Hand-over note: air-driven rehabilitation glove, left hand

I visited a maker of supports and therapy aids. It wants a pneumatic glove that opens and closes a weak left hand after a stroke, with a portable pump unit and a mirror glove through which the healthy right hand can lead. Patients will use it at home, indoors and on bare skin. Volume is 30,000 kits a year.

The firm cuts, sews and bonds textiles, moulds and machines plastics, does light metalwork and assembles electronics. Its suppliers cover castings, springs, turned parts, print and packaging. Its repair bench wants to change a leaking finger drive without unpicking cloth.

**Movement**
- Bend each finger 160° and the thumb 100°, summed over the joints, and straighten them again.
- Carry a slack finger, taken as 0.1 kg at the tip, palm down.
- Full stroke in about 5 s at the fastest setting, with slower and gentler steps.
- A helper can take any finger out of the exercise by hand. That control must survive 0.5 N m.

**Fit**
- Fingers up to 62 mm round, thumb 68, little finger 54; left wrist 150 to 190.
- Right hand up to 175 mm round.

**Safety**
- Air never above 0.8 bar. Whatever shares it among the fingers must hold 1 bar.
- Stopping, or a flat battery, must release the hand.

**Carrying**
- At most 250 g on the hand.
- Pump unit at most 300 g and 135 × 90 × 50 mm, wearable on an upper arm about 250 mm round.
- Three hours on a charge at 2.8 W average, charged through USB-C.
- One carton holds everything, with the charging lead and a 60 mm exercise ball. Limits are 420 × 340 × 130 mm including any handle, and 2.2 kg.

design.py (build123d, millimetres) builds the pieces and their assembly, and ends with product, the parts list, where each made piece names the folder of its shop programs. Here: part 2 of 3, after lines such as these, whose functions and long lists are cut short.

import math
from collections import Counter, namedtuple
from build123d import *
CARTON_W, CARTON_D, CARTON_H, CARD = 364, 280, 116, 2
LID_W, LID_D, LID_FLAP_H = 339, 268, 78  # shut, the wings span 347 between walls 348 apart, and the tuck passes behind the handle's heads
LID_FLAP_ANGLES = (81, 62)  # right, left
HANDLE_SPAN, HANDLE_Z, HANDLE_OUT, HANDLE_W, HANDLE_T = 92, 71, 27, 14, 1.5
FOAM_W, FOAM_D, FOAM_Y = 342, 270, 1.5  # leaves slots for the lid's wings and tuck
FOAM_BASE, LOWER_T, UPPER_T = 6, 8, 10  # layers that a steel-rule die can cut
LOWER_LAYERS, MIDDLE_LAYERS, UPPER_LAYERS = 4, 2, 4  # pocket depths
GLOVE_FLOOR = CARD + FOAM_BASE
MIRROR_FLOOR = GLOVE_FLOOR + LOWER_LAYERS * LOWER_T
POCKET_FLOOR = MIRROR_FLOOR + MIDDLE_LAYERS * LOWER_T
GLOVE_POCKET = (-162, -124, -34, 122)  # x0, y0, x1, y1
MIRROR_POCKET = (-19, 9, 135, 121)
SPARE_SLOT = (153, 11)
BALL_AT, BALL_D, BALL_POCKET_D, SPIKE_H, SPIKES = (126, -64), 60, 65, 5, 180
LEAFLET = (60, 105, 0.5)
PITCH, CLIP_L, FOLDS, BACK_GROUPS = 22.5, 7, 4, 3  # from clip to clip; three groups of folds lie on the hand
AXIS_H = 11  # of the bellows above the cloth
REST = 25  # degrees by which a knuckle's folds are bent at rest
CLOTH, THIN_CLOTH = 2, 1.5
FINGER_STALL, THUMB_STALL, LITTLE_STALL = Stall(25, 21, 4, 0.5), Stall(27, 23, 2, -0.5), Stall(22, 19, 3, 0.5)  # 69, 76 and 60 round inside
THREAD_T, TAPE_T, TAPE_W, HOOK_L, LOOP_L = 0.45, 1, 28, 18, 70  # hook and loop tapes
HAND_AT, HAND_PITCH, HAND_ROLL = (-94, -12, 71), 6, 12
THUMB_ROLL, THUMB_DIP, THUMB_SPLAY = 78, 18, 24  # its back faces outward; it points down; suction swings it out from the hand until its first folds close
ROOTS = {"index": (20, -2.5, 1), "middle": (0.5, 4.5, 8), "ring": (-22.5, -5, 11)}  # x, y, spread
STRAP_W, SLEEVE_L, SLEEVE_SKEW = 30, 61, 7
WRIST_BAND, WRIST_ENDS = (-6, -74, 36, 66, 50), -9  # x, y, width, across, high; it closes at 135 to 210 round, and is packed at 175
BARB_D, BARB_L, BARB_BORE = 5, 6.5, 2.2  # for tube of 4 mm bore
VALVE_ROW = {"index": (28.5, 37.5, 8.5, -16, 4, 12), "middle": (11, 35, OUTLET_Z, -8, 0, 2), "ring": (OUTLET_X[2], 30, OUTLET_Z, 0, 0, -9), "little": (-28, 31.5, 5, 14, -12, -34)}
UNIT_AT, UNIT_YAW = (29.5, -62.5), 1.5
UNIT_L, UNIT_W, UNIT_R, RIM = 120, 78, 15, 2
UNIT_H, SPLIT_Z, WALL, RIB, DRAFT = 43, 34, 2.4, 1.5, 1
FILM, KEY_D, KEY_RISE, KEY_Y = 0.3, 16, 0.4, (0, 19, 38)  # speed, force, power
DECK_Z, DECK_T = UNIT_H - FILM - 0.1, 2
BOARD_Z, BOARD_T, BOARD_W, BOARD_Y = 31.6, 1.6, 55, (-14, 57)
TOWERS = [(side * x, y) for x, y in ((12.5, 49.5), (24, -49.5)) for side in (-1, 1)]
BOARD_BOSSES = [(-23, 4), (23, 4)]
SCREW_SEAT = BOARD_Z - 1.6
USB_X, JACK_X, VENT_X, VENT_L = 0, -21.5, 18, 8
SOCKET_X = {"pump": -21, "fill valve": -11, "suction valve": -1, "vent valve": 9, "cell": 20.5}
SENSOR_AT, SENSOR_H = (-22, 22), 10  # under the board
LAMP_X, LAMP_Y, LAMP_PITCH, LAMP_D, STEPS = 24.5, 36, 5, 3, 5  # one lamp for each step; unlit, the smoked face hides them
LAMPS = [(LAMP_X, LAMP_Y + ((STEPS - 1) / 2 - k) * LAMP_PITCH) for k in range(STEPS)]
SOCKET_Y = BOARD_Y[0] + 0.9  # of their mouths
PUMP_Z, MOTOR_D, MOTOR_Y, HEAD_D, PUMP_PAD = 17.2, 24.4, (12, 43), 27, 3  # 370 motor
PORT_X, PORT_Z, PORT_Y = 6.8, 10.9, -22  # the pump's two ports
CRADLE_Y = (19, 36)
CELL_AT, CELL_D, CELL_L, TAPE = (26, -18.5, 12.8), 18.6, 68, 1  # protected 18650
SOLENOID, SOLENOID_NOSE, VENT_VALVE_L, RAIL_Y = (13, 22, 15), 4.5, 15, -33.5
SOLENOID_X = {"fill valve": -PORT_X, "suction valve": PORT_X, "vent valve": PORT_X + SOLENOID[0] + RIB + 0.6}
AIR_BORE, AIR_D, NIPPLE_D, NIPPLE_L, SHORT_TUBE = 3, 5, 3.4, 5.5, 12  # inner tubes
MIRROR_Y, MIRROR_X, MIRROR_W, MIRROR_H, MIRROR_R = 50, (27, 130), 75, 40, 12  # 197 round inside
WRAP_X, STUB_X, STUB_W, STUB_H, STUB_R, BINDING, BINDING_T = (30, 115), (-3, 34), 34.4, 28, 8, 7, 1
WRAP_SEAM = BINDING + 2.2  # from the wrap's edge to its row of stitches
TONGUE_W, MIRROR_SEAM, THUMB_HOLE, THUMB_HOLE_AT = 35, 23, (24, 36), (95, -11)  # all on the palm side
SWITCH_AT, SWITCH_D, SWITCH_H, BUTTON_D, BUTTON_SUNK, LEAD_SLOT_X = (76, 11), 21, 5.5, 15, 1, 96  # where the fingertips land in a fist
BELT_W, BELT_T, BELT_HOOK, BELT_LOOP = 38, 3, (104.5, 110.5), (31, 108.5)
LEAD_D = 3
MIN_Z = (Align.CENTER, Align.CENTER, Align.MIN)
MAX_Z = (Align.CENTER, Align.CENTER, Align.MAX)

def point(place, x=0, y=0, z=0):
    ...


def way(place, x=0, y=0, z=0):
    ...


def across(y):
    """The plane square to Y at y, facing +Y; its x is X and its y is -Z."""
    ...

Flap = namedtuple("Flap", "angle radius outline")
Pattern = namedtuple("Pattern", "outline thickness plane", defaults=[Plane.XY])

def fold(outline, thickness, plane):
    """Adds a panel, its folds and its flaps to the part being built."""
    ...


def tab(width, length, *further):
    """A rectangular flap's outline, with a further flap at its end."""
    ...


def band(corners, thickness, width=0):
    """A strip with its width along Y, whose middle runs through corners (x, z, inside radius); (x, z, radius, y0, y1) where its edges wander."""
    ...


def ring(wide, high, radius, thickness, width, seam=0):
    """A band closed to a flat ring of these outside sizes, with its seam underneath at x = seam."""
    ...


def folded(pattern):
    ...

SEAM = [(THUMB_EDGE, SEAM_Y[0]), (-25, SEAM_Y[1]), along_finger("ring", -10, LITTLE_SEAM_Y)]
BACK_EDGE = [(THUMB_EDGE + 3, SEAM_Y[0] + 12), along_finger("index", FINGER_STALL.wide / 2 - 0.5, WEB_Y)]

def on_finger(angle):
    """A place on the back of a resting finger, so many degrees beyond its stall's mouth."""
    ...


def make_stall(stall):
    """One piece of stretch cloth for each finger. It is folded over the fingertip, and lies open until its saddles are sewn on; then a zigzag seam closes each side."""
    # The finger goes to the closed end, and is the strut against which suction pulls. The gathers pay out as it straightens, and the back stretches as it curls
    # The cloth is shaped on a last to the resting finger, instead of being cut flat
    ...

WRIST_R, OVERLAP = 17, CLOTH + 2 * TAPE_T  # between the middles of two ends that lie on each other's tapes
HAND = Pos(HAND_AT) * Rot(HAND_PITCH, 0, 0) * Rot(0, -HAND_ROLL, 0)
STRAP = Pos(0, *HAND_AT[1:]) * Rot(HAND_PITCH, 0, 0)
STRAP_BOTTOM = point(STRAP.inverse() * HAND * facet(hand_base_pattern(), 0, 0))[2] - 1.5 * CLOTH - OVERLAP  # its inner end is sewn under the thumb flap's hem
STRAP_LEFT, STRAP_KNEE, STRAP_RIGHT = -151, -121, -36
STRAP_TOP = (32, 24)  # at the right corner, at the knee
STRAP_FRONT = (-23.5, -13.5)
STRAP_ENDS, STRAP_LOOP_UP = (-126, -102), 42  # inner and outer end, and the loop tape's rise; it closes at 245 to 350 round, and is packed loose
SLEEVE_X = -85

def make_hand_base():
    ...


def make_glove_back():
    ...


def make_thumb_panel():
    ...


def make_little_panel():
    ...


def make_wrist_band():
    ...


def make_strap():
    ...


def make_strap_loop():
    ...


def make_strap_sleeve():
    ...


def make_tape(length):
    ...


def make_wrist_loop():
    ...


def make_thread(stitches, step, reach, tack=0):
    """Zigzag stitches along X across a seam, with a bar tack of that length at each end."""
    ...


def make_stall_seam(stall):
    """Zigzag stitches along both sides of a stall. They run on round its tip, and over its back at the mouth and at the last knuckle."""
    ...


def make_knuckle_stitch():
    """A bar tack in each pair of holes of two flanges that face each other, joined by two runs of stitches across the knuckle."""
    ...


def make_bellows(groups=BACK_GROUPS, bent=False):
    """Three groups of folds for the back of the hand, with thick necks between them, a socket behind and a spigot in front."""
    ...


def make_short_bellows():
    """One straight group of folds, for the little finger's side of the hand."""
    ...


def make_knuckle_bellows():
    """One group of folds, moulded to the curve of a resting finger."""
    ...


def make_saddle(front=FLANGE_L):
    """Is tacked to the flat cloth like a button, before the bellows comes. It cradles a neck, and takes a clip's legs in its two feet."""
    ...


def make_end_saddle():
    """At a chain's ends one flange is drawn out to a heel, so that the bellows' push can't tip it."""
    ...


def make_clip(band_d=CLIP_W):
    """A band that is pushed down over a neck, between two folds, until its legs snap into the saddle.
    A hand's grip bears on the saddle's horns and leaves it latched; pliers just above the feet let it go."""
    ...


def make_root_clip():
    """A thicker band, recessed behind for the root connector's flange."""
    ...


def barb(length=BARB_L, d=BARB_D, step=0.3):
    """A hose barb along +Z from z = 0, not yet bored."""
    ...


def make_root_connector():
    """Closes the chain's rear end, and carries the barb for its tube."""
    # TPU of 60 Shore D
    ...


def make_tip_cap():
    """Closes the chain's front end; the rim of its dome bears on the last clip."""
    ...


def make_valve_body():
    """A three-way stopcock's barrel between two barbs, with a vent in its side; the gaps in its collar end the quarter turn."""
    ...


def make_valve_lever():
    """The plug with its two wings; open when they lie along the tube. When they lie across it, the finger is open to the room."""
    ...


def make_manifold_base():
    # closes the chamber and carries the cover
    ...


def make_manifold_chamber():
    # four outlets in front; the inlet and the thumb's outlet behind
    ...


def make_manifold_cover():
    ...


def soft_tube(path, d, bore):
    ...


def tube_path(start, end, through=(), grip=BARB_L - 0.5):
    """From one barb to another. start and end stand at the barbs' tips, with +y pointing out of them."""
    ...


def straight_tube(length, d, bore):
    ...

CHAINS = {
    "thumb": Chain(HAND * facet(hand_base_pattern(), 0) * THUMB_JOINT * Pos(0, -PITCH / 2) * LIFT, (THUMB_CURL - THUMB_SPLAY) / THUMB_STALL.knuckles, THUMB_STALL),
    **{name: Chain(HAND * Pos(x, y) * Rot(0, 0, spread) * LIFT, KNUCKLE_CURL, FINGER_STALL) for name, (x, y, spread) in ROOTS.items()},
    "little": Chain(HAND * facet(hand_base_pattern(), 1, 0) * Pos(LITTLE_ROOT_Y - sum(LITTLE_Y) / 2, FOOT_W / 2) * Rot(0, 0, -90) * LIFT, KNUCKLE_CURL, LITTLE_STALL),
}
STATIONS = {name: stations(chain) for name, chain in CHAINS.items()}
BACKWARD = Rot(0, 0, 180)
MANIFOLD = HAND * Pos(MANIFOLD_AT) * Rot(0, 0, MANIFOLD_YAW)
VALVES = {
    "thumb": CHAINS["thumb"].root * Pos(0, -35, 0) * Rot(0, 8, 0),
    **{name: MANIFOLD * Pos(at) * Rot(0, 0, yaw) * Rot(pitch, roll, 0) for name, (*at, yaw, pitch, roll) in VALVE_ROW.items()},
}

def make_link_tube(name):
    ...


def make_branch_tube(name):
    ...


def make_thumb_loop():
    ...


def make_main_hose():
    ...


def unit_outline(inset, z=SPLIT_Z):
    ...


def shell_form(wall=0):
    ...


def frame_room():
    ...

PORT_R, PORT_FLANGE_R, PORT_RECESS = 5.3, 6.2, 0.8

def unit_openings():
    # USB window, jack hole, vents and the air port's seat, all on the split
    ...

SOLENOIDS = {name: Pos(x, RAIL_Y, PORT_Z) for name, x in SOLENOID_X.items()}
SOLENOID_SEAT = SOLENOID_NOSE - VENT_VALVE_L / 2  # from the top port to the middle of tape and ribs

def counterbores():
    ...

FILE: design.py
def make_lower_shell():
    with BuildPart() as ribs:
        for y in CRADLE_Y:
            with BuildSketch(Plane.XY.offset(WALL - 0.5)):
                with Locations((9.7, y)):
                    Rectangle(54.6, RIB)
            extrude(amount=8.5, taper=0.6)
        with BuildSketch(Plane.XY.offset(WALL - 0.5)):
            with Locations((25.7, -8)):
                Rectangle(22.6, RIB)
        extrude(amount=8.5, taper=0.6)
        with Locations((0, 0, PUMP_Z)):
            Cylinder(MOTOR_D / 2 + PUMP_PAD - 0.4, UNIT_L, rotation=(90, 0, 0), mode=Mode.SUBTRACT)
        with Locations((CELL_AT[0], 0, CELL_AT[2])):
            Cylinder(CELL_D / 2 + TAPE, UNIT_L, rotation=(90, 0, 0), mode=Mode.SUBTRACT)
    with BuildPart() as shell:
        add(shell_form())
        add(shell_form(WALL), mode=Mode.SUBTRACT)
        with BuildSketch(Plane.XY.offset(SPLIT_Z)):  # lip
            RectangleRounded(UNIT_W - WALL - 0.2, UNIT_L - WALL - 0.2, UNIT_R - WALL / 2 - 0.1)
            RectangleRounded(UNIT_W - 2 * WALL, UNIT_L - 2 * WALL, UNIT_R - WALL, mode=Mode.SUBTRACT)
            for x, y, gap in ((USB_X, 1, 14.6), (JACK_X, 1, 8), (0, -1, 2 * VENT_X + VENT_L + 1.5)):
                with Locations((x, y * UNIT_L / 2)):
                    Rectangle(gap, 8, mode=Mode.SUBTRACT)
        extrude(amount=1.7)
        add(ribs.part)
        with BuildSketch(Plane.XY.offset(WALL)):  # the solenoids stand between these ribs
            with Locations([point(SOLENOIDS[name], side * (SOLENOID[0] / 2 + 0.3 + RIB / 2), SOLENOID_SEAT)[:2] for name, side in zip(SOLENOIDS, (-1, 1, 1))]):
                Rectangle(RIB, 12)
            with Locations([(x, HEAD_Y - 0.4) for x in (-3, 3)], (CELL_AT[0], CELL_AT[1] - 1.2)):  # these stop pump and cell in a fall
                Rectangle(RIB, 7, align=(Align.CENTER, Align.MAX))
        extrude(amount=5.2, taper=0.6)
        with Locations([(*at, WALL - 0.5) for at in TOWERS]):
            Cone(4, 3.65, BOARD_Z - WALL + 0.5, align=MIN_Z)
        add(counterbores(), mode=Mode.SUBTRACT)
        with Locations(TOWERS):
            Cylinder(1.25, SPLIT_Z, align=MIN_Z, mode=Mode.SUBTRACT)
        add(unit_openings(), mode=Mode.SUBTRACT)
    return shell.part


def cell_keeper():
    # a channel that hangs from the deck beside the board, and keeps the cell in its cradle
    x, y, long, top = BOARD_W / 2 + 1, CELL_AT[1] + CELL_L / 2, 40, DECK_Z - DECK_T
    with BuildPart() as keeper:
        with BuildSketch(Plane((x, y, top), x_dir=(1, 0, 0), z_dir=(0, 0, -1))):
            Rectangle(6.6, long, align=(Align.MIN, Align.CENTER))
            with Locations((RIB + 0.1, 0)):
                Rectangle(6.6, long - 2 * RIB - 0.2, align=(Align.MIN, Align.CENTER), mode=Mode.SUBTRACT)
        extrude(amount=top - CELL_AT[2] - 7, taper=0.55)
        with Locations((CELL_AT[0], y, CELL_AT[2])):
            Cylinder(CELL_D / 2 + 0.3, CELL_L, rotation=(90, 0, 0), mode=Mode.SUBTRACT)
    return keeper.part


def make_upper_frame():
    board_top, under = BOARD_Z + BOARD_T, DECK_Z - DECK_T
    with BuildPart() as frame:
        extrude(unit_outline(0), amount=UNIT_H - SPLIT_Z, taper=DRAFT)
        fillet(frame.edges().group_by(Axis.Z)[-1], 1)
        extrude(unit_outline(RIM, DECK_Z), amount=1, mode=Mode.SUBTRACT)  # the face sheet's bed
        add(frame_room(), mode=Mode.SUBTRACT)
        add(cell_keeper())
        for x, y in TOWERS + BOARD_BOSSES:
            foot = board_top if y > BOARD_Y[0] else BOARD_Z
            with Locations((x, y, foot)):
                Cone(2.3, 2.45, under - foot, align=MIN_Z)
                Cone(0.9, 0.8, under - foot + 1, align=MIN_Z, mode=Mode.SUBTRACT)
        with Locations([(0, y, under) for y in KEY_Y]):  # each key's dome has room to give
            Cylinder(KEY_D / 2 - 1.5, DECK_T + 1, align=MIN_Z, mode=Mode.SUBTRACT)
        with BuildSketch(Plane.XY.offset(under)):  # a well leads each lamp's light up to the face
            with Locations((LAMP_X, LAMP_Y)):
                SlotCenterToCenter((STEPS - 1) * LAMP_PITCH, LAMP_D + 2.4, rotation=90)
        extrude(amount=board_top + 1.8 - under, taper=0.6)
        with Locations([(*at, DECK_Z) for at in LAMPS]):
            Cone(LAMP_D / 2, LAMP_D / 2 - 0.1, DECK_Z - board_top, align=MAX_Z, mode=Mode.SUBTRACT)
        add(unit_openings(), mode=Mode.SUBTRACT)
    return frame.part


FACE_INSET = RIM + 0.25


def make_face_sheet():
    """Smoked polycarbonate film with three embossed keys. The lamps shine through it."""
    with BuildPart() as face:
        extrude(unit_outline(FACE_INSET, 0), amount=FILM)
        with Locations([(0, y, FILM) for y in KEY_Y]):
            Cone(KEY_D / 2, KEY_D / 2 - KEY_RISE, KEY_RISE, align=MIN_Z)
        with Locations([(0, y, 0) for y in KEY_Y]):
            Cone(KEY_D / 2, KEY_D / 2 - KEY_RISE, KEY_RISE, align=MIN_Z, mode=Mode.SUBTRACT)
    return face.part


PORT_WELL, PORT_FLOOR, PORT_BORE = 6.5, 8, 1.8


def make_air_port():
    # a sunk nipple for the 4 x 7 hose; its groove sits between shell and frame
    with BuildPart() as port:
        with BuildSketch():
            Polygon((0, 0.3), (1.9, 0.3), (BARB_D / 2, 2.5), (BARB_D / 2 + 0.05, PORT_WELL), (4.1, PORT_WELL), (4.2, 0), (PORT_FLANGE_R, 0), (PORT_FLANGE_R, PORT_RECESS - 0.05),
                    (PORT_R, PORT_RECESS - 0.05), (PORT_R, WALL + 0.3), (PORT_FLANGE_R, WALL + 0.3), (PORT_FLANGE_R, WALL + 1.3), (PORT_R, WALL + 1.3), (PORT_R, PORT_FLOOR), (0, PORT_FLOOR), align=None)
        revolve(axis=Axis.Y)
        with Locations(across(PORT_FLOOR)):
            add(barb(NIPPLE_L, NIPPLE_D + 0.4, 0.15))
        Cylinder(PORT_BORE / 2, 40, rotation=(90, 0, 0), mode=Mode.SUBTRACT)
    return port.part


BOARD_HOLES = TOWERS[:2] + BOARD_BOSSES


def make_board():
    with BuildPart() as board:
        with BuildSketch():
            with Locations((0, sum(BOARD_Y) / 2)):
                RectangleRounded(BOARD_W, BOARD_Y[1] - BOARD_Y[0], 2)
            with Locations(BOARD_HOLES):
                Circle(1.25, mode=Mode.SUBTRACT)
            with Locations([(JACK_X, BOARD_Y[1] - y) for y in (3.5, 10.5)]):  # for the jack's pegs
                Circle(0.85, mode=Mode.SUBTRACT)
        extrude(amount=BOARD_T)
    return board.part


def pump_pad_pattern():
    r = MOTOR_D / 2
    return Pattern(tab(25, 0.5, Flap(352, r, tab(25, 0.5))), PUMP_PAD, Plane((-0.5, 0, -r - PUMP_PAD), x_dir=(0, -1, 0), z_dir=(0, 0, 1)))


def cell_tape_pattern():
    r, turn = CELL_D / 2, Flap(75, CELL_D / 2, tab(56, 0.5))
    return Pattern([(28, -0.1), (28, 0.1), turn, (-28, 0.1), (-28, -0.1), turn], TAPE, Plane((0, 0, -r - TAPE), x_dir=(0, -1, 0), z_dir=(0, 0, 1)))


def solenoid_tape_pattern():
    return Pattern([(x * 6, y * 7, 1) for x, y in ((-1, -1), (1, -1), (1, 1), (-1, 1))], TAPE)


def make_pump_pad():
    # foam round the motor damps its hum
    return folded(pump_pad_pattern())


def make_cell_tape():
    return folded(cell_tape_pattern())


def make_solenoid_tape():
    return folded(solenoid_tape_pattern())


# ---- Bought parts of the unit. The pump's parts lie about its axis, along Y
CRANK_Y, DIAPHRAGM_Y, HEAD_Y = -4, -5, -16
CUP_CIRCLE, CUP_D = 6.8, 9.4
CUPS = [(CUP_CIRCLE * math.cos(a), CUP_CIRCLE * math.sin(a)) for a in map(math.radians, (30, 150, 270))]
TIE_SCREWS = [(11 * math.cos(a), 11 * math.sin(a)) for a in map(math.radians, (90, 210, 330))]
PUMP_PORTS = [(x, PUMP_Z - PORT_Z) for x in (-PORT_X, PORT_X)]  # pressure, suction


def make_pump_motor():
    with BuildPart() as motor:
        with Locations(across(MOTOR_Y[0])):
            Cylinder(MOTOR_D / 2, MOTOR_Y[1] - MOTOR_Y[0], align=MIN_Z)
        fillet(motor.edges().filter_by(GeomType.CIRCLE), 0.8)
        with Locations(across(MOTOR_Y[1])):
            Cylinder(3.2, 1.8, align=MIN_Z)  # rear bush
            with Locations((0, -8), (0, 8)):
                Box(1.6, 0.5, 2.5, align=MIN_Z)  # terminals
        with Locations(across(MOTOR_Y[0] + 3)):
            Cylinder(8.6, 24, align=MIN_Z, mode=Mode.SUBTRACT)  # inside the magnets
        with Locations(across(MOTOR_Y[0])):
            Cylinder(1.02, MOTOR_Y[1] - MOTOR_Y[0] + 0.5, align=MIN_Z, mode=Mode.SUBTRACT)
    return motor.part


def make_pump_rotor():
    """Armature, shaft and eccentric with the tilted plate that rocks the cups."""
    with BuildPart() as rotor:
        with Locations(across(6)):
            Cylinder(1, MOTOR_Y[1] - 6, align=MIN_Z)
        with Locations(across(MOTOR_Y[0] + 3.2)):
            Cylinder(8.2, 18, align=MIN_Z)
            Cylinder(2.6, 23.6, align=MIN_Z)  # commutator
        with Locations(across(6.5)):
            Cylinder(4.5, 4.5, align=MIN_Z)
        with Locations(Pos(0, 4, 0) * Rot(0, 0, 6) * across(0).location):
            Cylinder(8.5, 1.4, align=MIN_Z)
            Cylinder(1.6, 4, align=MIN_Z)
    return rotor.part


def make_crank_housing():
    with BuildPart() as housing:
        with Locations(across(CRANK_Y)):
            Cylinder(HEAD_D / 2, MOTOR_Y[0] - CRANK_Y, align=MIN_Z)
            with Locations(CUPS):
                Cylinder(CUP_D / 2, 6, align=MIN_Z, mode=Mode.SUBTRACT)
            with Locations(TIE_SCREWS):
                Cylinder(1, 6, align=MIN_Z, mode=Mode.SUBTRACT)
        with Locations(across(1)):
            Cylinder(9.6, MOTOR_Y[0] - 1.8, align=MIN_Z, mode=Mode.SUBTRACT)
        Cylinder(1.5, 2 * MOTOR_Y[0], rotation=(90, 0, 0), mode=Mode.SUBTRACT)
    return housing.part


def make_diaphragm():
    """Three rubber cups on one sheet."""
    with BuildPart() as diaphragm:
        with Locations(across((DIAPHRAGM_Y + CRANK_Y) / 2)):
            Cylinder(HEAD_D / 2, 1.25)  # squeezed to 1 by the tie screws
        with Locations(across(DIAPHRAGM_Y)):
            with Locations(CUPS):
                Cone(CUP_D / 2 - 0.1, 3.4, 5.5, align=MIN_Z)
                Cylinder(1.3, 8.3, align=MIN_Z)
                Cone(CUP_D / 2 - 0.8, 2.8, 4, align=MIN_Z, mode=Mode.SUBTRACT)
                Cylinder(CUP_D / 2 - 0.8, 1, align=MAX_Z, mode=Mode.SUBTRACT)
            with Locations(TIE_SCREWS):
                Cylinder(1.05, 4, mode=Mode.SUBTRACT)
    return diaphragm.part


def make_pump_head():
    """Holds the flap valves and the relief valve."""
    with BuildPart() as head:
        with Locations(across(HEAD_Y)):
            Cylinder(HEAD_D / 2, DIAPHRAGM_Y - HEAD_Y, align=MIN_Z)
        chamfer(head.edges().sort_by(Axis.Y)[0], 0.8)
        with Locations(across(PORT_Y)):
            with Locations(PUMP_PORTS):
                Cylinder(NIPPLE_D / 2, HEAD_Y - PORT_Y, align=MIN_Z)
                Cylinder(1, DIAPHRAGM_Y - PORT_Y - 2, align=MIN_Z, mode=Mode.SUBTRACT)
            with Locations(TIE_SCREWS):
                Cylinder(1.05, 20, align=MIN_Z, mode=Mode.SUBTRACT)
    return head.part


def make_pump_screw():
    with BuildPart() as screw:
        with Locations(across(HEAD_Y)):
            Cylinder(1, 17, align=MIN_Z)
            Cylinder(1.7, 1.3, align=MAX_Z)
    return screw.part


def solenoid_body(long):
    """A coil in its iron frame, with two terminals and a nipple on top."""
    wide, _, high = SOLENOID
    rear = SOLENOID_NOSE - long
    with BuildPart() as body:
        with Locations((0, rear + long / 2)):
            Box(wide, long, high)
        with Locations((0, rear / 2 - 1)):
            Box(wide, -rear - 6, high - 3, mode=Mode.SUBTRACT)
            Cylinder(5.6, -rear - 6, rotation=(90, 0, 0))
        with Locations([(x, rear + 3, high / 2) for x in (-2.5, 2.5)]):
            Cylinder(0.4, 2.5, align=MIN_Z)
        Cylinder(NIPPLE_D / 2, high / 2 + NIPPLE_L, align=MIN_Z)
        with Locations((0, 0, 3)):
            Cylinder(1, high, align=MIN_Z, mode=Mode.SUBTRACT)
    return body.part


def make_solenoid_valve():
    """The common port points along +y to the pump. The top port is normally closed; the way through the coil's core to the room is normally open."""
    rear = SOLENOID_NOSE - SOLENOID[1] - 2
    with BuildPart() as valve:
        add(solenoid_body(SOLENOID[1]))
        with Locations(across(rear)):
            Cylinder(NIPPLE_D / 2, SOLENOID_NOSE + NIPPLE_L - rear, align=MIN_Z)
            Cylinder(1, SOLENOID_NOSE + NIPPLE_L - rear, align=MIN_Z, mode=Mode.SUBTRACT)
    return valve.part


def make_vent_valve():
    """Without power its top port is open to the room, both ways."""
    with BuildPart() as valve:
        add(solenoid_body(VENT_VALVE_L))
        Cylinder(1, 4, align=MIN_Z, mode=Mode.SUBTRACT)
        with Locations(across(2)):
            Cylinder(1.2, VENT_VALVE_L, align=MAX_Z, mode=Mode.SUBTRACT)
    return valve.part


RAIL_D, RAIL_BORE, RAIL_DROP, RAIL_STUB = 5.4, 1.7, 3.2, 6
RAIL_X = (min(SOLENOID_X.values()) - 3, max(SOLENOID_X.values()) + 3)
RAIL_PORTS = [(Plane((RAIL_X[0], 0, 0), z_dir=(-1, 0, 0)), (RAIL_X[1] - RAIL_X[0]) / 2), (Plane((RAIL_X[1], 0, 0), z_dir=(1, 0, 0)), (RAIL_X[1] - RAIL_X[0]) / 2),
              (Plane((0, -RAIL_STUB, 0), z_dir=(0, -1, 0)), RAIL_STUB), *[(Plane((x, 0, -RAIL_DROP), z_dir=(0, 0, -1)), RAIL_DROP) for x in SOLENOID_X.values()]]  # a barb's foot, and the stub behind it


def rail_bore(foot, stub, past=0):
    with BuildPart() as bore:
        length, r = stub + NIPPLE_L + past, RAIL_BORE / 2 - (0 if foot.z_dir.X else 0.1)
        with Locations(foot.offset(-stub)):
            Cone(r, r + length / 200, length, align=MIN_Z)
    return bore.part


def make_air_rail():
    # joins the three valves, the air port and the sensor, so that every tube with a flow is straight; its right end is capped
    with BuildPart() as rail:
        with Locations((sum(RAIL_X) / 2, 0, 0)):
            Cylinder(RAIL_D / 2, RAIL_X[1] - RAIL_X[0], rotation=(0, 90, 0))
        for foot, stub in RAIL_PORTS:
            with Locations(foot):
                add(barb(NIPPLE_L, NIPPLE_D + 0.5, 0.1))
                Cone(2.3, 2.2, stub, align=MAX_Z)
        with Locations(RAIL_PORTS[2][0]):  # the front nipple stands in line with the mould's pull, and has no undercut
            Cone(NIPPLE_D / 2 + 0.3, NIPPLE_D / 2 + 0.26, NIPPLE_L - 2.4, align=MIN_Z)
        add([rail_bore(*port) for port in RAIL_PORTS], mode=Mode.SUBTRACT)
    return rail.part


def make_rail_cap():
    with BuildPart() as cap:
        with Locations(Plane.YZ):
            Cylinder(AIR_D / 2, NIPPLE_L + 1.5, align=MIN_Z)
            Cylinder(AIR_BORE / 2, NIPPLE_L, align=MIN_Z, mode=Mode.SUBTRACT)
    return cap.part


def make_short_tube():
    return straight_tube(SHORT_TUBE, AIR_D, AIR_BORE)


SENSOR = Pos(*SENSOR_AT, BOARD_Z) * Rot(180, 0, 0)
SENSOR_LOOP = [(-27, -30.5, 30.5), (-30.5, -6.5, 8), (-23, 18, 10.5)]


def sensor_path():
    return tube_path(Pos(RAIL_X[0] - NIPPLE_L, RAIL_Y, SPLIT_Z) * Rot(0, 0, 90), SENSOR * Pos(0, 0, SENSOR_H) * Rot(90, 0, 0), SENSOR_LOOP, NIPPLE_L - 0.5)


def make_sensor_tube():
    return soft_tube(sensor_path(), AIR_D, AIR_BORE)


def make_pressure_sensor():
    with BuildPart() as sensor:
        Box(7, 7, 4, align=MIN_Z)
        with GridLocations(2.54, 8.6, 3, 2):
            Box(0.5, 1.8, 0.3, align=MIN_Z)
        Cylinder(NIPPLE_D / 2, SENSOR_H, align=MIN_Z)
        with Locations((0, 0, 3)):
            Cylinder(0.6, SENSOR_H, align=MIN_Z, mode=Mode.SUBTRACT)
    return sensor.part


def make_cell():
    with BuildPart() as cell:
        with Locations(across(0)):
            Cylinder(CELL_D / 2, CELL_L, align=MIN_Z)
        fillet(cell.edges().filter_by(GeomType.CIRCLE), 1)
    return cell.part


KEY_H = 9.5


def make_key_switch():
    with BuildPart() as switch:
        Box(6, 6, 3.5, align=MIN_Z)
        with GridLocations(7.6, 4.5, 2, 2):
            Box(1.6, 0.7, 0.3, align=MIN_Z)
        with Locations((0, 0, 1.5)):
            Cylinder(1.8, 2, align=MIN_Z, mode=Mode.SUBTRACT)
    return switch.part


def make_key_stem():
    with BuildPart() as stem:
        with Locations((0, 0, 1.75)):
            Cylinder(1.75, KEY_H - 1.75, align=MIN_Z)
    return stem.part


def make_usb_socket():
    """USB type C receptacle: mouth 8.34 x 2.56, at y = 0."""
    with BuildPart() as socket:
        with BuildSketch(Plane.XZ):
            with Locations((0, 1.6)):
                SlotOverall(8.94, 3.2)
        extrude(amount=6.8)
        with BuildSketch(Plane.XZ):
            with Locations((0, 1.6)):
                SlotOverall(8.34, 2.56)
                Rectangle(6.7, 0.7, mode=Mode.SUBTRACT)
        extrude(amount=6.2, mode=Mode.SUBTRACT)
    return socket.part


def make_jack_socket():
    """For the mirror glove's 3.5 mm plug; the nose starts at y = 0."""
    with BuildPart() as jack:
        Box(6, 14.5, 5, align=(Align.CENTER, Align.MAX, Align.MIN))
        with Locations(Pos(0, 0, 2.5) * across(0).location):
            Cylinder(2.45, 2.5, align=MIN_Z)
            Cylinder(1.8, 26, mode=Mode.SUBTRACT)
    return jack.part


def make_ph_socket(pins):
    """JST PH, side entry, 2 mm pitch; its mouth is at y = 0, with the keyway on top."""
    with BuildPart() as socket:
        Box(2 * pins + 3.9, 7.6, 5.5, align=(Align.CENTER, Align.MIN, Align.MIN))
        with Locations((0, 0, 0.5)):
            Box(2 * pins + 1.8, 5, 4.4, align=(Align.CENTER, Align.MIN, Align.MIN), mode=Mode.SUBTRACT)
            Box(1.6, 5, 6, align=(Align.CENTER, Align.MIN, Align.MIN), mode=Mode.SUBTRACT)
    return socket.part


def make_ph_plug(pins):
    with BuildPart() as plug:
        with Locations((0, 5, 0.5)):
            Box(2 * pins + 1.84, 7, 4.4, align=(Align.CENTER, Align.MAX, Align.MIN))
            Box(1.4, 5, 5, align=(Align.CENTER, Align.MAX, Align.MIN))
    return plug.part


def make_screw():
    with BuildPart() as screw:
        Cylinder(2.1, 1.06, align=MIN_Z)
        with Locations((0, 0, 1.06)):
            Cone(2.1, 1.4, 0.77, align=MIN_Z)
        Cylinder(1.1, 7.74, align=MAX_Z)
        with Locations((0, 0, -7.74)):
            Cone(0.2, 1.1, 1.76, align=MAX_Z)
    return screw.part


# ======== Mirror glove, belt, lead and ball
# The mirror glove is a right one. It lies palm down along Y, with its fingers toward -y and its thumb on the +x side.
def mirror_glove_pattern():
    return ring(MIRROR_W, MIRROR_H, MIRROR_R, CLOTH, MIRROR_X[1] - MIRROR_X[0], -MIRROR_SEAM)


WRAP_W, WRAP_H = MIRROR_W + 2 * CLOTH, MIRROR_H + 2 * CLOTH
TONGUE_END = MIRROR_W / 2 - MIRROR_R


def mirror_wrap_pattern():
    """One end is sewn to the palm; the other closes over it on hook and loop. Both narrow to tongues that pass in front of the thumb."""
    x, z, r, half = (WRAP_W - CLOTH) / 2, (WRAP_H - CLOTH) / 2, MIRROR_R, (WRAP_X[1] - WRAP_X[0]) / 2
    full, tongue = (-half, half), (-half, TONGUE_W - half)
    return band([(-TONGUE_END, -z, 0, *tongue), (x, -z, r, *tongue), (x, z, r, *full), (-x, z, r, *full), (-x, -z - OVERLAP, r, *tongue), (TONGUE_END, -z - OVERLAP, 0, *tongue)], CLOTH)


def wrap_binding_pattern():
    x, z, r = (WRAP_W + BINDING_T) / 2, (WRAP_H + BINDING_T) / 2, MIRROR_R + CLOTH
    return band([(x, z - r - 2, 0), (x, z, r), (-x, z, r), (-x, z - r - 2, 0)], BINDING_T, BINDING)


def cuff_binding_pattern():
    return ring(MIRROR_W + 2 * BINDING_T, MIRROR_H + 2 * BINDING_T, MIRROR_R + BINDING_T, BINDING_T, BINDING, MIRROR_SEAM)


def mirror_finger_pattern():
    """Takes two fingers side by side, each in a room 69 round: one end turns up between them as their web."""
    x, z, r = (STUB_W - CLOTH) / 2, (STUB_H - CLOTH) / 2, STUB_R - CLOTH
    return band([(CLOTH / 2 + 0.25, -z, 0), (x, -z, r), (x, z, r), (-x, z, r), (-x, -z, r), (0, -z, 2), (0, z - CLOTH / 2 - 0.1, 0)], CLOTH, STUB_X[1] - STUB_X[0])


def finger_binding_pattern():
    return ring(STUB_W + 2 * BINDING_T, STUB_H + 2 * BINDING_T, STUB_R + BINDING_T, BINDING_T, BINDING, -5)


THUMB_HOLE_R, MIRROR_THUMB_L = 10, CLOTH + OVERLAP


def mirror_thumb_pattern():
    return ring(THUMB_HOLE[1] + 2 * CLOTH, THUMB_HOLE[0] + 2 * CLOTH, THUMB_HOLE_R + CLOTH, CLOTH, MIRROR_THUMB_L)


def palm_holes():
    """For the thumb, and for the switch's lead."""
    with BuildSketch(Plane.XY.offset(-MIRROR_H / 2)) as holes:
        with Locations((-THUMB_HOLE_AT[1], THUMB_HOLE_AT[0] - sum(MIRROR_X) / 2)):
            RectangleRounded(*THUMB_HOLE, THUMB_HOLE_R)
        with Locations((-SWITCH_AT[1], LEAD_SLOT_X - sum(MIRROR_X) / 2)):
            SlotOverall(14, 3.2, rotation=90)
    return holes.sketch


def belt_pattern():
    """Wraps the unit and the upper arm together, and closes at 340 to 410 round. Packed on its edge: one end rolled, the rest folded to and fro."""
    roll = [(114, BELT_HOOK[1], 0), (88, BELT_HOOK[1], 5), (88, 96.4, 5), (127.1, 96.4, 6.6), (127.1, 114.1, 6.6), (84.4, 114.1, 8.6), (84.4, 92.8, 8.6), (130.7, 92.8, 10.2), (130.7, 117.7, 10.2)]
    return band([*roll, (-14, 117.7, 3), (-14, BELT_LOOP[1], 3), (76, BELT_LOOP[1], 3), (76, 99.3, 3), (-14, 99.3, 0)], BELT_T, BELT_W)


def make_mirror_glove():
    with BuildPart() as glove:
        fold(*mirror_glove_pattern())
        extrude(palm_holes(), amount=CLOTH, mode=Mode.SUBTRACT)
    return glove.part


def make_mirror_thumb():
    return folded(mirror_thumb_pattern())


def make_cuff_binding():
    return folded(cuff_binding_pattern())


def make_mirror_wrap():
    return folded(mirror_wrap_pattern())


def make_wrap_binding():
    return folded(wrap_binding_pattern())


def make_mirror_finger():
    return folded(mirror_finger_pattern())


def make_finger_binding():
    return folded(finger_binding_pattern())


def make_belt():
    return folded(belt_pattern())


def make_palm_switch():
    """It sits outside on the palm, behind the wrap's tongues. The hand, the wrap and a table bear on its back and its rim; only a fingertip reaches the sunk button."""
    with BuildPart() as switch:
        Cylinder(SWITCH_D / 2, SWITCH_H, align=MIN_Z)
        fillet(switch.edges().sort_by(Axis.Z)[-1], 1.5)
        with Locations((0, 0, 2)):
            Cylinder(BUTTON_D / 2 + 0.05, SWITCH_H, align=MIN_Z, mode=Mode.SUBTRACT)
    return switch.part


def make_palm_button():
    with BuildPart() as button:
        with Locations((0, 0, SWITCH_H - BUTTON_SUNK)):
            Cylinder(BUTTON_D / 2, 2, align=MAX_Z)
    return button.part


def make_jack_plug():
    # 3.5 mm
    with BuildPart() as plug:
        with Locations(Plane.YZ):
            Cylinder(3, 16, align=MIN_Z)
            Cylinder(1.75, 30, align=MIN_Z)
    return plug.part


LEAD_AT = Pos(28, 106.5, MIRROR_FLOOR + BELT_W - 0.4)
PLUG_A, PLUG_C = Pos(17, -2, 3.5), Pos(15, -9.5, 11) * Rot(0, 0, -11)


def make_usb_lead():
    """Wound to a hank: two and a half turns that climb, pinched in the middle by the tie."""
    hank = [(0, -2, 1.6), (-35, -7, 1.6), (-35, 4, 1.6), (0, 2, 1.6), (12, 2.5, 1.6), (21, 11.2, 1.6), (30, 11.2, 1.6), (41, 13.5, 9), (41, 1, 9), (14, 0, 9), (0, -2, 5.2), (-33, -3, 4.9), (-33, 9, 4.9), (0, 2, 5.4),
            (14, 4.5, 11.6), (37, 10, 12.3), (37, -2.5, 12.3), (14, -2.5, 12.3), (0, 2, 9.8), (-30, 5.5, 8.2), (-30, -5.5, 8.2), (0, -2, 8.8)]
    with BuildPart() as lead:
        with BuildLine() as path:
            FilletPolyline(point(PLUG_A, 1), point(PLUG_A, -5), *hank, point(PLUG_C, -5), point(PLUG_C, 1), radius=4.4)
        with BuildSketch(Plane(point(PLUG_A, 1), z_dir=way(PLUG_A, -1))):
            Circle(LEAD_D / 2)
        sweep(path=path.wire())
    return lead.part


def make_lead_tie():
    with BuildPart() as tie:
        with BuildSketch(Plane.YZ):
            with Locations((-0.3, 6.7)):
                RectangleRounded(10.6, 13.4, 3)
                RectangleRounded(9.6, 12.4, 2.5, mode=Mode.SUBTRACT)
        extrude(amount=2, both=True)
    return tie.part


def make_usb_plug(wide, high, long):
    """A plug's moulded body with its sleeve, along +x."""
    with BuildPart() as plug:
        with BuildSketch(Plane.YZ.offset(4)):
            RectangleRounded(wide, high, 2)
        extrude(amount=long)
        with Locations(Plane.YZ):
            Cone(2.1, 2.6, 4, align=MIN_Z)
            Cylinder(LEAD_D / 2 + 0.1, 1, align=MIN_Z, mode=Mode.SUBTRACT)
    return plug.part


def make_usb_shell(wide, high, long, radius):
    """Type A is 12 x 4.5, type C 8.25 x 2.4."""
    with BuildPart() as shell:
        with BuildSketch(Plane.YZ):
            RectangleRounded(wide, high, radius)
            RectangleRounded(wide - 0.6, high - 0.6, radius - 0.3, mode=Mode.SUBTRACT)
        extrude(amount=long)
    return shell.part


def make_ball():
    r = BALL_D / 2 - SPIKE_H
    with BuildPart() as spike:
        with BuildSketch(Plane.XZ) as side:
            Polygon((0, r - 1), (2.5, r - 1), (0.85, BALL_D / 2), (0, BALL_D / 2), align=None)
            fillet(side.vertices().sort_by_distance((1, BALL_D / 2, 0))[0], 0.7)
        revolve(axis=Axis.Z)
    with BuildPart() as ball:
        Sphere(r)
        with Locations([Rot(0, 0, 137.5 * k) * Rot(0, math.degrees(math.acos(1 - (2 * k + 1) / SPIKES)), 0) for k in range(SPIKES)]):
            add(spike.part)
    return ball.part


# ======== Packing
def carton_pattern(lid_angle=-90, wing_angles=LID_FLAP_ANGLES):
    """A mailer: double side walls that hold the corner tabs, and a lid that lies open. It is shut with all three angles at 90."""
    corner = 2 * CARD
    x, y, wall = CARTON_W / 2 - corner, CARTON_D / 2 - corner, CARTON_H - 2 * corner
    side = Flap(90, CARD, tab(2 * y, wall, Flap(180, CARD, tab(2 * y, wall + 1))))
    lock = Flap(90, CARD, [(wall / 2 - 3, 0), (wall / 2 - 8, 50, 5), (8 - wall / 2, 50, 5), (3 - wall / 2, 0)])
    inner, lid_x, lid_d = x - 3, LID_W / 2, LID_D
    wing = lambda angle: Flap(angle, CARD, [(lid_d / 2 - 2, 0), (lid_d / 2 - 60, LID_FLAP_H, 45), (60 - lid_d / 2, LID_FLAP_H, 45), (2 - lid_d / 2, 0)])
    tuck = Flap(90, CARD, [(lid_x, 0), (lid_x, wall - 6, 30), (-lid_x, wall - 6, 30), (-lid_x, 0)])
    lid = Flap(lid_angle, CARD, [(lid_x, 0), (lid_x, 2), wing(wing_angles[0]), (lid_x, lid_d - 2), (lid_x, lid_d), tuck, (-lid_x, lid_d), (-lid_x, lid_d - 2), wing(wing_angles[1]), (-lid_x, 2), (-lid_x, 0)])
    end = lambda high, *top: Flap(90, CARD, [(inner, 0), (inner, 3), lock, (inner, wall - 3), (inner, high), *top, (-inner, high), (-inner, wall - 3), lock, (-inner, 3), (-inner, 0)])
    front, back = end(wall + 2), end(wall, (lid_x, wall), lid, (-lid_x, wall))
    return Pattern([(-inner, -y), front, (inner, -y), (x, -y), side, (x, y), (inner, y), back, (-inner, y), (-x, y), side, (-x, -y)], CARD)


HANDLE_SLOT = (HANDLE_T + 0.5, HANDLE_W + 0.5)


def make_carton():
    with BuildPart() as carton:
        fold(*carton_pattern())
        with BuildSketch(Plane.XZ.offset(CARTON_D / 2)):
            with Locations([(x * HANDLE_SPAN / 2, HANDLE_Z) for x in (-1, 1)]):
                Rectangle(*HANDLE_SLOT)
        extrude(amount=-CARD, mode=Mode.SUBTRACT)
    return carton.part


def make_handle():
    """A plastic loop whose heads catch behind the carton's front; y = 0 is the carton's outside."""
    x = HANDLE_SPAN / 2
    with BuildPart() as handle:
        with BuildSketch():
            Ellipse(x + HANDLE_T / 2, HANDLE_OUT)
            Ellipse(x - HANDLE_T / 2, HANDLE_OUT - HANDLE_T, mode=Mode.SUBTRACT)
            split(bisect_by=Plane.XZ)
            with Locations((-x, CARD / 2), (x, CARD / 2)):
                Rectangle(HANDLE_T, CARD)
        extrude(amount=HANDLE_W / 2, both=True)
        with Locations([(side * x, CARD + 0.6) for side in (-1, 1)]):
            Box(12, 1.2, HANDLE_W + 6)
        with Locations([(side * x, -0.6) for side in (-1, 1)]):  # shoulders keep it out of the tuck's slot
            Box(5, 1.2, HANDLE_W)
    return handle.part


def foam_outline(pockets):
    """The base has no pocket, the lower layers only the glove's, the middle ones the mirror glove's too, the upper ones all."""
    with BuildSketch() as layer:
        with Locations((0, FOAM_Y)):
            Rectangle(FOAM_W, FOAM_D)
        for x0, y0, x1, y1 in [GLOVE_POCKET, MIRROR_POCKET, (*SPARE_SLOT, FOAM_W, FOAM_D)][:pockets]:
            with Locations(((x0 + x1) / 2, (y0 + y1) / 2)):
                Rectangle(x1 - x0, y1 - y0, mode=Mode.SUBTRACT)
        if pockets > 2:
            with Locations(Pos(UNIT_AT) * Rot(0, 0, UNIT_YAW)):
                RectangleRounded(UNIT_W + 1, UNIT_L + 1, UNIT_R, mode=Mode.SUBTRACT)
                with Locations([(x * (UNIT_W / 2 - 4), 0) for x in (-1, 1)]):  # finger notches
                    Circle(14, mode=Mode.SUBTRACT)
            with Locations(BALL_AT):
                Circle(BALL_POCKET_D / 2, mode=Mode.SUBTRACT)
                with Locations([(0, y * (BALL_POCKET_D / 2 - 5)) for y in (-1, 1)]):
                    Circle(9.5, mode=Mode.SUBTRACT)
    return layer.sketch


def make_foam(pockets, thickness):
    with BuildPart() as foam:
        extrude(foam_outline(pockets), amount=thickness)
    return foam.part


def make_foam_base():
    return make_foam(0, FOAM_BASE)


def make_lower_foam():
    return make_foam(1, LOWER_T)


def make_middle_foam():
    return make_foam(2, LOWER_T)


def make_upper_foam():
    return make_foam(3, UPPER_T)


def leaflet_pattern():
    return Pattern(tab(*LEAFLET[:2]), LEAFLET[2])


def make_leaflet():
    return folded(leaflet_pattern())


UNIT = Pos(*UNIT_AT, POCKET_FLOOR) * Rot(0, 0, UNIT_YAW)
ON_BOARD = UNIT * Pos(0, 0, BOARD_Z + BOARD_T)
PUMP = UNIT * Pos(0, 0, PUMP_Z)
HEAD_DOWN = Rot(180, 0, 0)
STRAP_SLOPE = math.degrees(math.atan2(STRAP_TOP[0] - STRAP_TOP[1], STRAP_RIGHT - STRAP_KNEE))

SLEEVE = STRAP * Pos(STRAP_KNEE, STRAP_FRONT[1] - STRAP_W / 2, STRAP_TOP[1]) * Rot(0, -STRAP_SLOPE, 0) * Pos(3, 0, -0.6) * Rot(0, 0, -SLEEVE_SKEW) * Pos(SLEEVE_X - STRAP_KNEE - 3, 0, 0)
BAND = HAND * Pos(WRIST_BAND[:2])
MIRROR_Z = MIRROR_FLOOR + MIRROR_THUMB_L + MIRROR_H / 2
STUB_Y = [side * (MIRROR_W / 2 - CLOTH - STUB_W / 2) for side in (-1, 1)]
TONGUE_X, TONGUE_Z = WRAP_X[0] + TONGUE_W / 2, -WRAP_H / 2
KNUCKLES = {name: places[BACK_GROUPS:] for name, places in STATIONS.items()}
ON_CLOTH = Pos(0, 0, -AXIS_H)
STALLS = {name: places[0] * ON_CLOTH * on_finger(CHAINS[name].stall.mouth * REST) for name, places in KNUCKLES.items()}


def along_edge(a, b, run, inset=0):
    """On the hand's cloth, run along the line from a to b, and inset to its left."""
    return HAND * Pos(a) * Rot(0, 0, math.degrees(math.atan2(b[1] - a[1], b[0] - a[0]))) * Pos(run, inset)


BACK_SEAMS = [*(along_edge(*BACK_EDGE, run, 2.5) for run in (9, 19.6)), along_edge(*SEAM[:2], 4.6)]  # the hem, and the seam between black and orange


def in_mirror(x, y=0, z=0):
    return Pos(x, MIRROR_Y + y, MIRROR_Z + z) * Rot(0, 0, -90)


PALM_SWITCH = in_mirror(*SWITCH_AT, -MIRROR_H / 2) * HEAD_DOWN


if __name__ == "__main__":
    bellows, short_bellows, knuckle_bellows = make_bellows(), make_short_bellows(), make_knuckle_bellows()
    root_connector, tip_cap, root_clip, clip, saddle, end_saddle = make_root_connector(), make_tip_cap(), make_root_clip(), make_clip(), make_saddle(), make_end_saddle()
    finger_stall, finger_seam, knuckle_stitch = make_stall(FINGER_STALL), make_stall_seam(FINGER_STALL), make_knuckle_stitch()
    hook_tape = make_tape(HOOK_L)
    seam_thread, wrap_thread, hem_thread = make_thread(8, 1.3, 1.2), make_thread(30, 1.6, 1.2), make_thread(10, 1.6, 0.6)
    valve_body, valve_lever = make_valve_body(), make_valve_lever()
    lower_foam, middle_foam, upper_foam, screw, pump_screw = make_lower_foam(), make_middle_foam(), make_upper_foam(), make_screw(), make_pump_screw()
    solenoid, solenoid_tape, short_tube = make_solenoid_valve(), make_solenoid_tape(), make_short_tube()
    key_switch, key_stem, ph_socket, ph_plug = make_key_switch(), make_key_stem(), make_ph_socket(2), make_ph_plug(2)
    mirror_finger, finger_binding, wrap_binding = make_mirror_finger(), make_finger_binding(), make_wrap_binding()
    two_pin = [ON_BOARD * Pos(SOCKET_X[name], SOCKET_Y) for name in ("pump", *SOLENOIDS)]
    three_pin = ON_BOARD * Pos(SOCKET_X["cell"], SOCKET_Y)
    under_strap = STRAP * Pos(0, STRAP_FRONT[0] - STRAP_W / 2, STRAP_BOTTOM + CLOTH / 2)
    belt_z, on_belt = MIRROR_FLOOR + BELT_W / 2, Rot(90, 0, 0) * Pos(0, 0, BELT_T / 2)

    assembly = Compound(children=[
        Pos(0, 0, 0) * make_carton(),  # Carton-1
        Pos(0, -CARTON_D / 2, HANDLE_Z) * make_handle(),  # Handle-1
        Pos(0, 0, CARD) * make_foam_base(),  # Foam base-1
        *[Pos(0, 0, GLOVE_FLOOR + k * LOWER_T) * lower_foam for k in range(LOWER_LAYERS)],  # Lower foam
        *[Pos(0, 0, MIRROR_FLOOR + k * LOWER_T) * middle_foam for k in range(MIDDLE_LAYERS)],  # Middle foam
        *[Pos(0, 0, POCKET_FLOOR + k * UPPER_T) * upper_foam for k in range(UPPER_LAYERS)],  # Upper foam
        Pos(GLOVE_POCKET[2] - LEAFLET[0] / 2 - 1, 13, GLOVE_FLOOR) * make_leaflet(),  # Leaflet-1
        Pos(*BALL_AT, POCKET_FLOOR + BALL_D / 2 - 2) * make_ball(),  # Ball-1

        HAND * make_hand_base(),  # Hand base-1
        HAND * make_glove_back(),  # Glove back-1
        CHAINS["thumb"].root * ON_CLOTH * make_thumb_panel(),  # Thumb panel-1
        CHAINS["little"].root * ON_CLOTH * make_little_panel(),  # Little panel-1
        BAND * make_wrist_band(),  # Wrist band-1
        BAND * make_wrist_loop(),  # Wrist loop-1
        STRAP * make_strap(),  # Strap-1
        SLEEVE * Rot(0, 0, 90) * Rot(0, 180, 0) * make_strap_sleeve(),  # Strap sleeve-1
        SLEEVE * Pos(0, 0, CLOTH / 2 + THIN_CLOTH + 0.55) * make_thread(36, 1.6, 2.2, 1.6),  # Zigzag thread-1
        BAND * Pos(WRIST_ENDS + 1 + HOOK_L / 2, 0, CLOTH / 2 - WRIST_BAND[4]) * hook_tape,  # Hook tape-1
        under_strap * Pos(STRAP_ENDS[1] - 1 - HOOK_L / 2, 0) * hook_tape,  # Hook tape-2
        Pos(*BELT_HOOK, belt_z) * on_belt * hook_tape,  # Hook tape-3
        in_mirror(TONGUE_X) * Pos(TONGUE_END - 1 - HOOK_L / 2, 0, TONGUE_Z - 2 * TAPE_T) * hook_tape,  # Hook tape-4
        STRAP * Pos(0, STRAP_FRONT[0] - STRAP_W / 2) * make_strap_loop(),  # Strap loop-1
        Pos(*BELT_LOOP, belt_z) * on_belt * make_tape(LOOP_L),  # Loop tape-1
        in_mirror(TONGUE_X, 0, TONGUE_Z - TAPE_T) * make_tape(2 * TONGUE_END - 1),  # Wrap loop-1
        *[place * end_saddle for places in STATIONS.values() for place in (places[0] * BACKWARD, places[-1])],  # End saddle
        *[place * saddle for places in STATIONS.values() for place in places[1:-1]],  # Saddle
        *[places[0] * root_clip for places in STATIONS.values()],  # Root clip
        *[place * clip for places in STATIONS.values() for place in places[1:]],  # Clip
        *[places[0] * root_connector for places in STATIONS.values()],  # Root connector
        *[places[-1] * tip_cap for places in STATIONS.values()],  # Tip cap
        *[STATIONS[name][0] * bellows for name in ("thumb", *ROOTS)],  # Bellows
        *[place * short_bellows for place in STATIONS["little"][:BACK_GROUPS]],  # Short bellows
        *[place * knuckle_bellows for places in KNUCKLES.values() for place in places[:-1]],  # Knuckle bellows
        STALLS["thumb"] * make_stall(THUMB_STALL),  # Thumb stall-1
        *[STALLS[name] * finger_stall for name in ROOTS],  # Finger stall
        STALLS["little"] * make_stall(LITTLE_STALL),  # Little stall-1
        STALLS["thumb"] * make_stall_seam(THUMB_STALL),  # Thumb seam-1
        *[STALLS[name] * finger_seam for name in ROOTS],  # Finger seam
        STALLS["little"] * make_stall_seam(LITTLE_STALL),  # Little seam-1
        *[place * ON_CLOTH * on_finger(REST / 2) * knuckle_stitch for places in KNUCKLES.values() for place in places[:-1]],  # Knuckle stitch
        *[place * seam_thread for place in BACK_SEAMS],  # Seam thread
        MANIFOLD * make_manifold_base(),  # Manifold base-1
        MANIFOLD * make_manifold_chamber(),  # Manifold chamber-1
        MANIFOLD * make_manifold_cover(),  # Manifold cover-1
        *[place * valve_body for place in VALVES.values()],  # Valve body
        *[place * valve_lever for place in VALVES.values()],  # Valve lever
        make_link_tube("index"),  # Index link-1
        make_link_tube("middle"),  # Middle link-1
        make_link_tube("ring"),  # Ring link-1
        make_link_tube("little"),  # Little link-1
        make_thumb_loop(),  # Thumb loop-1
        make_branch_tube("thumb"),  # Thumb tube-1
        make_branch_tube("index"),  # Index tube-1
        make_branch_tube("middle"),  # Middle tube-1
        make_branch_tube("ring"),  # Ring tube-1
        make_branch_tube("little"),  # Little tube-1
        make_main_hose(),  # Main hose-1

        UNIT * make_lower_shell(),  # Lower shell-1
        UNIT * make_upper_frame(),  # Upper frame-1
        UNIT * Pos(0, 0, DECK_Z) * make_face_sheet(),  # Face sheet-1
        UNIT * Pos(0, -UNIT_L / 2, SPLIT_Z) * make_air_port(),  # Air port-1
        UNIT * Pos(0, 0, BOARD_Z) * make_board(),  # Board-1
        *[UNIT * Pos(*at, SCREW_SEAT) * HEAD_DOWN * screw for at in TOWERS],  # Screw
        *[UNIT * Pos(*at, SCREW_SEAT + 1.6) * HEAD_DOWN * screw for at in BOARD_BOSSES],  # Screw
        *[ON_BOARD * Pos(0, y) * key_switch for y in KEY_Y],  # Key switch
        *[ON_BOARD * Pos(0, y) * key_stem for y in KEY_Y],  # Key stem
        ON_BOARD * Pos(USB_X, BOARD_Y[1]) * make_usb_socket(),  # USB socket-1
        ON_BOARD * Pos(JACK_X, BOARD_Y[1]) * make_jack_socket(),  # Mirror jack-1
        UNIT * SENSOR * make_pressure_sensor(),  # Pressure sensor-1
        *[place * ph_socket for place in two_pin],  # Drive socket
        *[place * ph_plug for place in two_pin],  # Drive plug
        three_pin * make_ph_socket(3),  # Cell socket-1
        three_pin * make_ph_plug(3),  # Cell plug-1
        PUMP * make_pump_motor(),  # Pump motor-1
        PUMP * make_pump_rotor(),  # Pump rotor-1
        PUMP * make_crank_housing(),  # Crank housing-1
        PUMP * make_diaphragm(),  # Diaphragm-1
        PUMP * make_pump_head(),  # Pump head-1
        *[PUMP * Pos(x, 0, -z) * pump_screw for x, z in TIE_SCREWS],  # Pump screw
        PUMP * Pos(0, sum(CRADLE_Y) / 2, 0) * make_pump_pad(),  # Pump pad-1
        *[UNIT * SOLENOIDS[name] * solenoid for name in ("fill valve", "suction valve")],  # Solenoid valve
        UNIT * SOLENOIDS["vent valve"] * make_vent_valve(),  # Vent valve-1
        *[UNIT * place * Pos(0, SOLENOID_SEAT, WALL - PORT_Z) * solenoid_tape for place in SOLENOIDS.values()],  # Solenoid tape
        *[UNIT * Pos(side * PORT_X, HEAD_Y - 0.5 - SHORT_TUBE, PORT_Z) * short_tube for side in (-1, 1)],  # Short tube
        *[UNIT * place * Pos(0, 0, SOLENOID[2] / 2 + 0.2) * Rot(90, 0, 0) * short_tube for place in SOLENOIDS.values()],  # Short tube
        UNIT * Pos(0, PORT_FLOOR + 0.5 - UNIT_L / 2, SPLIT_Z) * short_tube,  # Short tube-6
        UNIT * Pos(0, RAIL_Y, SPLIT_Z) * make_air_rail(),  # Air rail-1
        UNIT * Pos(RAIL_X[1] + 0.3, RAIL_Y, SPLIT_Z) * make_rail_cap(),  # Rail cap-1
        UNIT * make_sensor_tube(),  # Sensor tube-1
        UNIT * Pos(CELL_AT) * make_cell(),  # Cell-1
        UNIT * Pos(CELL_AT) * Pos(0, CELL_L / 2 - 2, 0) * make_cell_tape(),  # Cell tape-1

        in_mirror(sum(MIRROR_X) / 2) * make_mirror_glove(),  # Mirror glove-1
        in_mirror(sum(WRAP_X) / 2) * make_mirror_wrap(),  # Mirror wrap-1
        *[in_mirror(x) * wrap_binding for x in (WRAP_X[0] + BINDING / 2, WRAP_X[1] - BINDING / 2)],  # Wrap binding
        in_mirror(MIRROR_X[1] - BINDING / 2) * make_cuff_binding(),  # Cuff binding-1
        *[in_mirror(sum(STUB_X) / 2, y) * mirror_finger for y in STUB_Y],  # Mirror finger
        *[in_mirror(STUB_X[0] + BINDING / 2, y) * finger_binding for y in STUB_Y],  # Finger binding
        *[in_mirror(x, 0, WRAP_H / 2) * wrap_thread for x in (WRAP_X[0] + WRAP_SEAM, WRAP_X[1] - WRAP_SEAM)],  # Wrap thread
        in_mirror(MIRROR_X[1] - BINDING + 2.2, 0, MIRROR_H / 2 + BINDING_T) * wrap_thread,  # Wrap thread-3
        *[in_mirror(STUB_X[0] + BINDING - 1.6, y, STUB_H / 2 + BINDING_T) * hem_thread for y in STUB_Y],  # Hem thread
        Pos(THUMB_HOLE_AT[0], MIRROR_Y + THUMB_HOLE_AT[1], MIRROR_FLOOR + MIRROR_THUMB_L / 2) * Rot(90, 0, 0) * make_mirror_thumb(),  # Mirror thumb-1
        PALM_SWITCH * make_palm_switch(),  # Palm switch-1
        PALM_SWITCH * make_palm_button(),  # Palm button-1
        Pos(86, MIRROR_Y + 18, MIRROR_Z + CLOTH + 3 - MIRROR_H / 2) * make_jack_plug(),  # Jack plug-1
        Pos(0, 0, belt_z) * Rot(-90, 0, 0) * make_belt(),  # Belt-1
        LEAD_AT * make_usb_lead(),  # USB lead-1
        LEAD_AT * make_lead_tie(),  # Lead tie-1
        LEAD_AT * PLUG_A * make_usb_plug(15, 7, 15),  # USB-A plug-1
        LEAD_AT * PLUG_A * Pos(19, 0, 0) * make_usb_shell(12, 4.5, 12, 0.6),  # USB-A shell-1
        LEAD_AT * PLUG_C * make_usb_plug(10.5, 6, 16),  # USB-C plug-1
        LEAD_AT * PLUG_C * Pos(20, 0, 0) * make_usb_shell(8.25, 2.4, 7, 1.15),  # USB-C shell-1
    ])

    counted = Counter()

    def take(piece, count=1):
        """The next copies of a piece."""
        counted[piece] += count
        return [f"{piece}-{counted[piece] - k}" for k in reversed(range(count))]

    def each(piece, count):
        return [f"{piece}-{k + 1}" for k in range(count)]

    def put(names, place=Location(), x=0, y=0, z=0, travel=30):
        return {"put": [names] if isinstance(names, str) else names, "from": way(place, x, y, z), "travel": travel}

    def run(body, points):
        line = [Vector(at) for at in points]
        return [[body, tuple(at), tuple((line[min(i + 1, len(line) - 1)] - line[max(i - 1, 0)]).normalized())] for i, at in enumerate(line)]

    def wires(route, finishes=("red plastic", "black plastic")):
        """Leads side by side, from a plug of the board to the part. Each point of the route has the way in which they lie apart."""
        return [{"d": 1, "finish": finish, "through": run("unit", [point(UNIT, *(Vector(at) + Vector(apart) * (k - (len(finishes) - 1) / 2))) for at, apart in route])}
                for k, finish in enumerate(finishes)]

    def slack(*points):
        """A loop that lets the top lie beside the shell while the lead is plugged in."""
        return [(at, (0, 0, 1.3)) for at in points]

    # a metre of twin lead lies coiled in the mirror glove, from its palm switch to its plug
    coil = [(81 + (44 - k / 3) * math.cos(k * math.pi / 4), (k / 3 - 29) * math.sin(k * math.pi / 4), -1) for k in range(35)]
    through_palm = [(x, SWITCH_AT[1], z) for x, z in ((SWITCH_AT[0] + SWITCH_D / 2, -21.6), (LEAD_SLOT_X - 7, -21.4), (LEAD_SLOT_X, -19), (LEAD_SLOT_X + 10, -14.5))]
    mirror_lead = [*through_palm, (120, 10, -7), *coil, (66, -14, -6), (62, 3, -7), (69, 16, -12), (78, 18, -15), (86, 18, -15)]

    def from_plug(name):
        x, y, z = SOCKET_X[name], SOCKET_Y - 2, BOARD_Z + BOARD_T + 2.7
        return [((x, y, z), (2, 0, 0)), ((x, y - 2.5, z), (2, 0, 0))]

    def to_coil(name, long):
        """Down onto a valve's two terminals."""
        x, y, z = point(SOLENOIDS[name], 0, SOLENOID_NOSE - long + 3, SOLENOID[2] / 2 + 2.4)
        return [((x, y, z + 3), (5, 0, 0)), ((x, y, z), (5, 0, 0))]

    number = {name: k + 1 for k, name in enumerate(CHAINS)}
    tubes = {name: f"{name.capitalize()} tube-1" for name in CHAINS}
    feeds = {"thumb": "Thumb loop-1", **{name: f"{name.capitalize()} link-1" for name in VALVE_ROW}}
    hinges = {name: [f"{name} {k + 1}" for k in range(chain.stall.knuckles)] for name, chain in CHAINS.items()}
    little_roots = ["little root 1", "little root 2"]
    OUT_OF_BOX, UNIT_OUT = 120, 75

    pump = ["Pump motor-1", "Pump rotor-1", "Crank housing-1", "Diaphragm-1", "Pump head-1", *each("Pump screw", 3)]
    solenoids, solenoid_tapes, short_tubes = [*each("Solenoid valve", 2), "Vent valve-1"], each("Solenoid tape", 3), each("Short tube", 6)
    pump_tubes, risers, port_tube = short_tubes[:2], short_tubes[2:5], short_tubes[5]
    on_board = [*each("Key switch", 3), "USB socket-1", "Mirror jack-1", *each("Drive socket", 4), "Cell socket-1", "Pressure sensor-1"]
    bodies = {"box": ["Carton-1"], "pump rotor": ["Pump rotor-1"],
              "unit": ["Lower shell-1", "Upper frame-1", "Face sheet-1", "Air port-1", "Board-1", *each("Screw", 6), *on_board, *each("Drive plug", 4), "Cell plug-1", pump[0], *pump[2:], "Pump pad-1",
                       *solenoids, *solenoid_tapes, *short_tubes, "Air rail-1", "Rail cap-1", "Sensor tube-1", "Cell-1", "Cell tape-1"],
              "glove": ["Hand base-1", "Glove back-1", "Wrist band-1", "Wrist loop-1", "Strap-1", "Strap sleeve-1", "Zigzag thread-1", *each("Hook tape", 2), "Strap loop-1",
                        "Manifold base-1", "Manifold chamber-1", "Manifold cover-1", *each("Valve body", 5), *tubes.values(), *feeds.values(), "Main hose-1"],
              "thumb swing": ["Thumb panel-1"], little_roots[0]: [], little_roots[1]: ["Little panel-1"], **{hinge: [] for name in CHAINS for hinge in hinges[name]}}
    joints = [{"name": "take out", "type": "slide", "on": "box", "moves": "glove", "at": HAND_AT, "axis": [0, 0, 1], "range": [0, OUT_OF_BOX], "loose": True},
              {"name": "take unit out", "type": "slide", "on": "box", "moves": "unit", "at": point(UNIT), "axis": [0, 0, 1], "range": [0, UNIT_OUT], "loose": True},
              {"name": "pump", "type": "hinge", "on": "unit", "moves": "pump rotor", "at": point(PUMP, y=MOTOR_Y[0]), "axis": way(PUMP, y=1)},
              {"name": "thumb swing", "type": "hinge", "on": "glove", "moves": "thumb swing", "at": point(CHAINS["thumb"].root * ON_CLOTH, 0, PITCH / 2, -CLOTH / 2),
               "axis": way(CHAINS["thumb"].root, -1), "range": [-THUMB_SPLAY, 0], "flexes": "Bellows-1", "after": {"take out": OUT_OF_BOX}}]
    drives = [{"joint": "pump", "by": ["Pump motor-1", "Pump rotor-1"], "rated": 0.003, "peak": 0.012, "speed": 27000},
              {"joint": "thumb swing", "by": ["Root connector-1", "Bellows-1"], "rated": 0.07, "peak": 0.08, "speed": 30}]  # the same folds as a knuckle's, 12 from the cloth's fold
    joins = [["Hand base-1", panel, "sew"] for panel in ("Thumb panel-1", "Little panel-1")]
    slings = [["Thumb panel-1", "glove", "thumb swing"], ["Little panel-1", "glove", little_roots[0]]]
    bends = [["Diaphragm-1", "Pump rotor-1"]]
    stops, tools, flows, sewing, chaining, plumbing = [], [], [], [], [], []
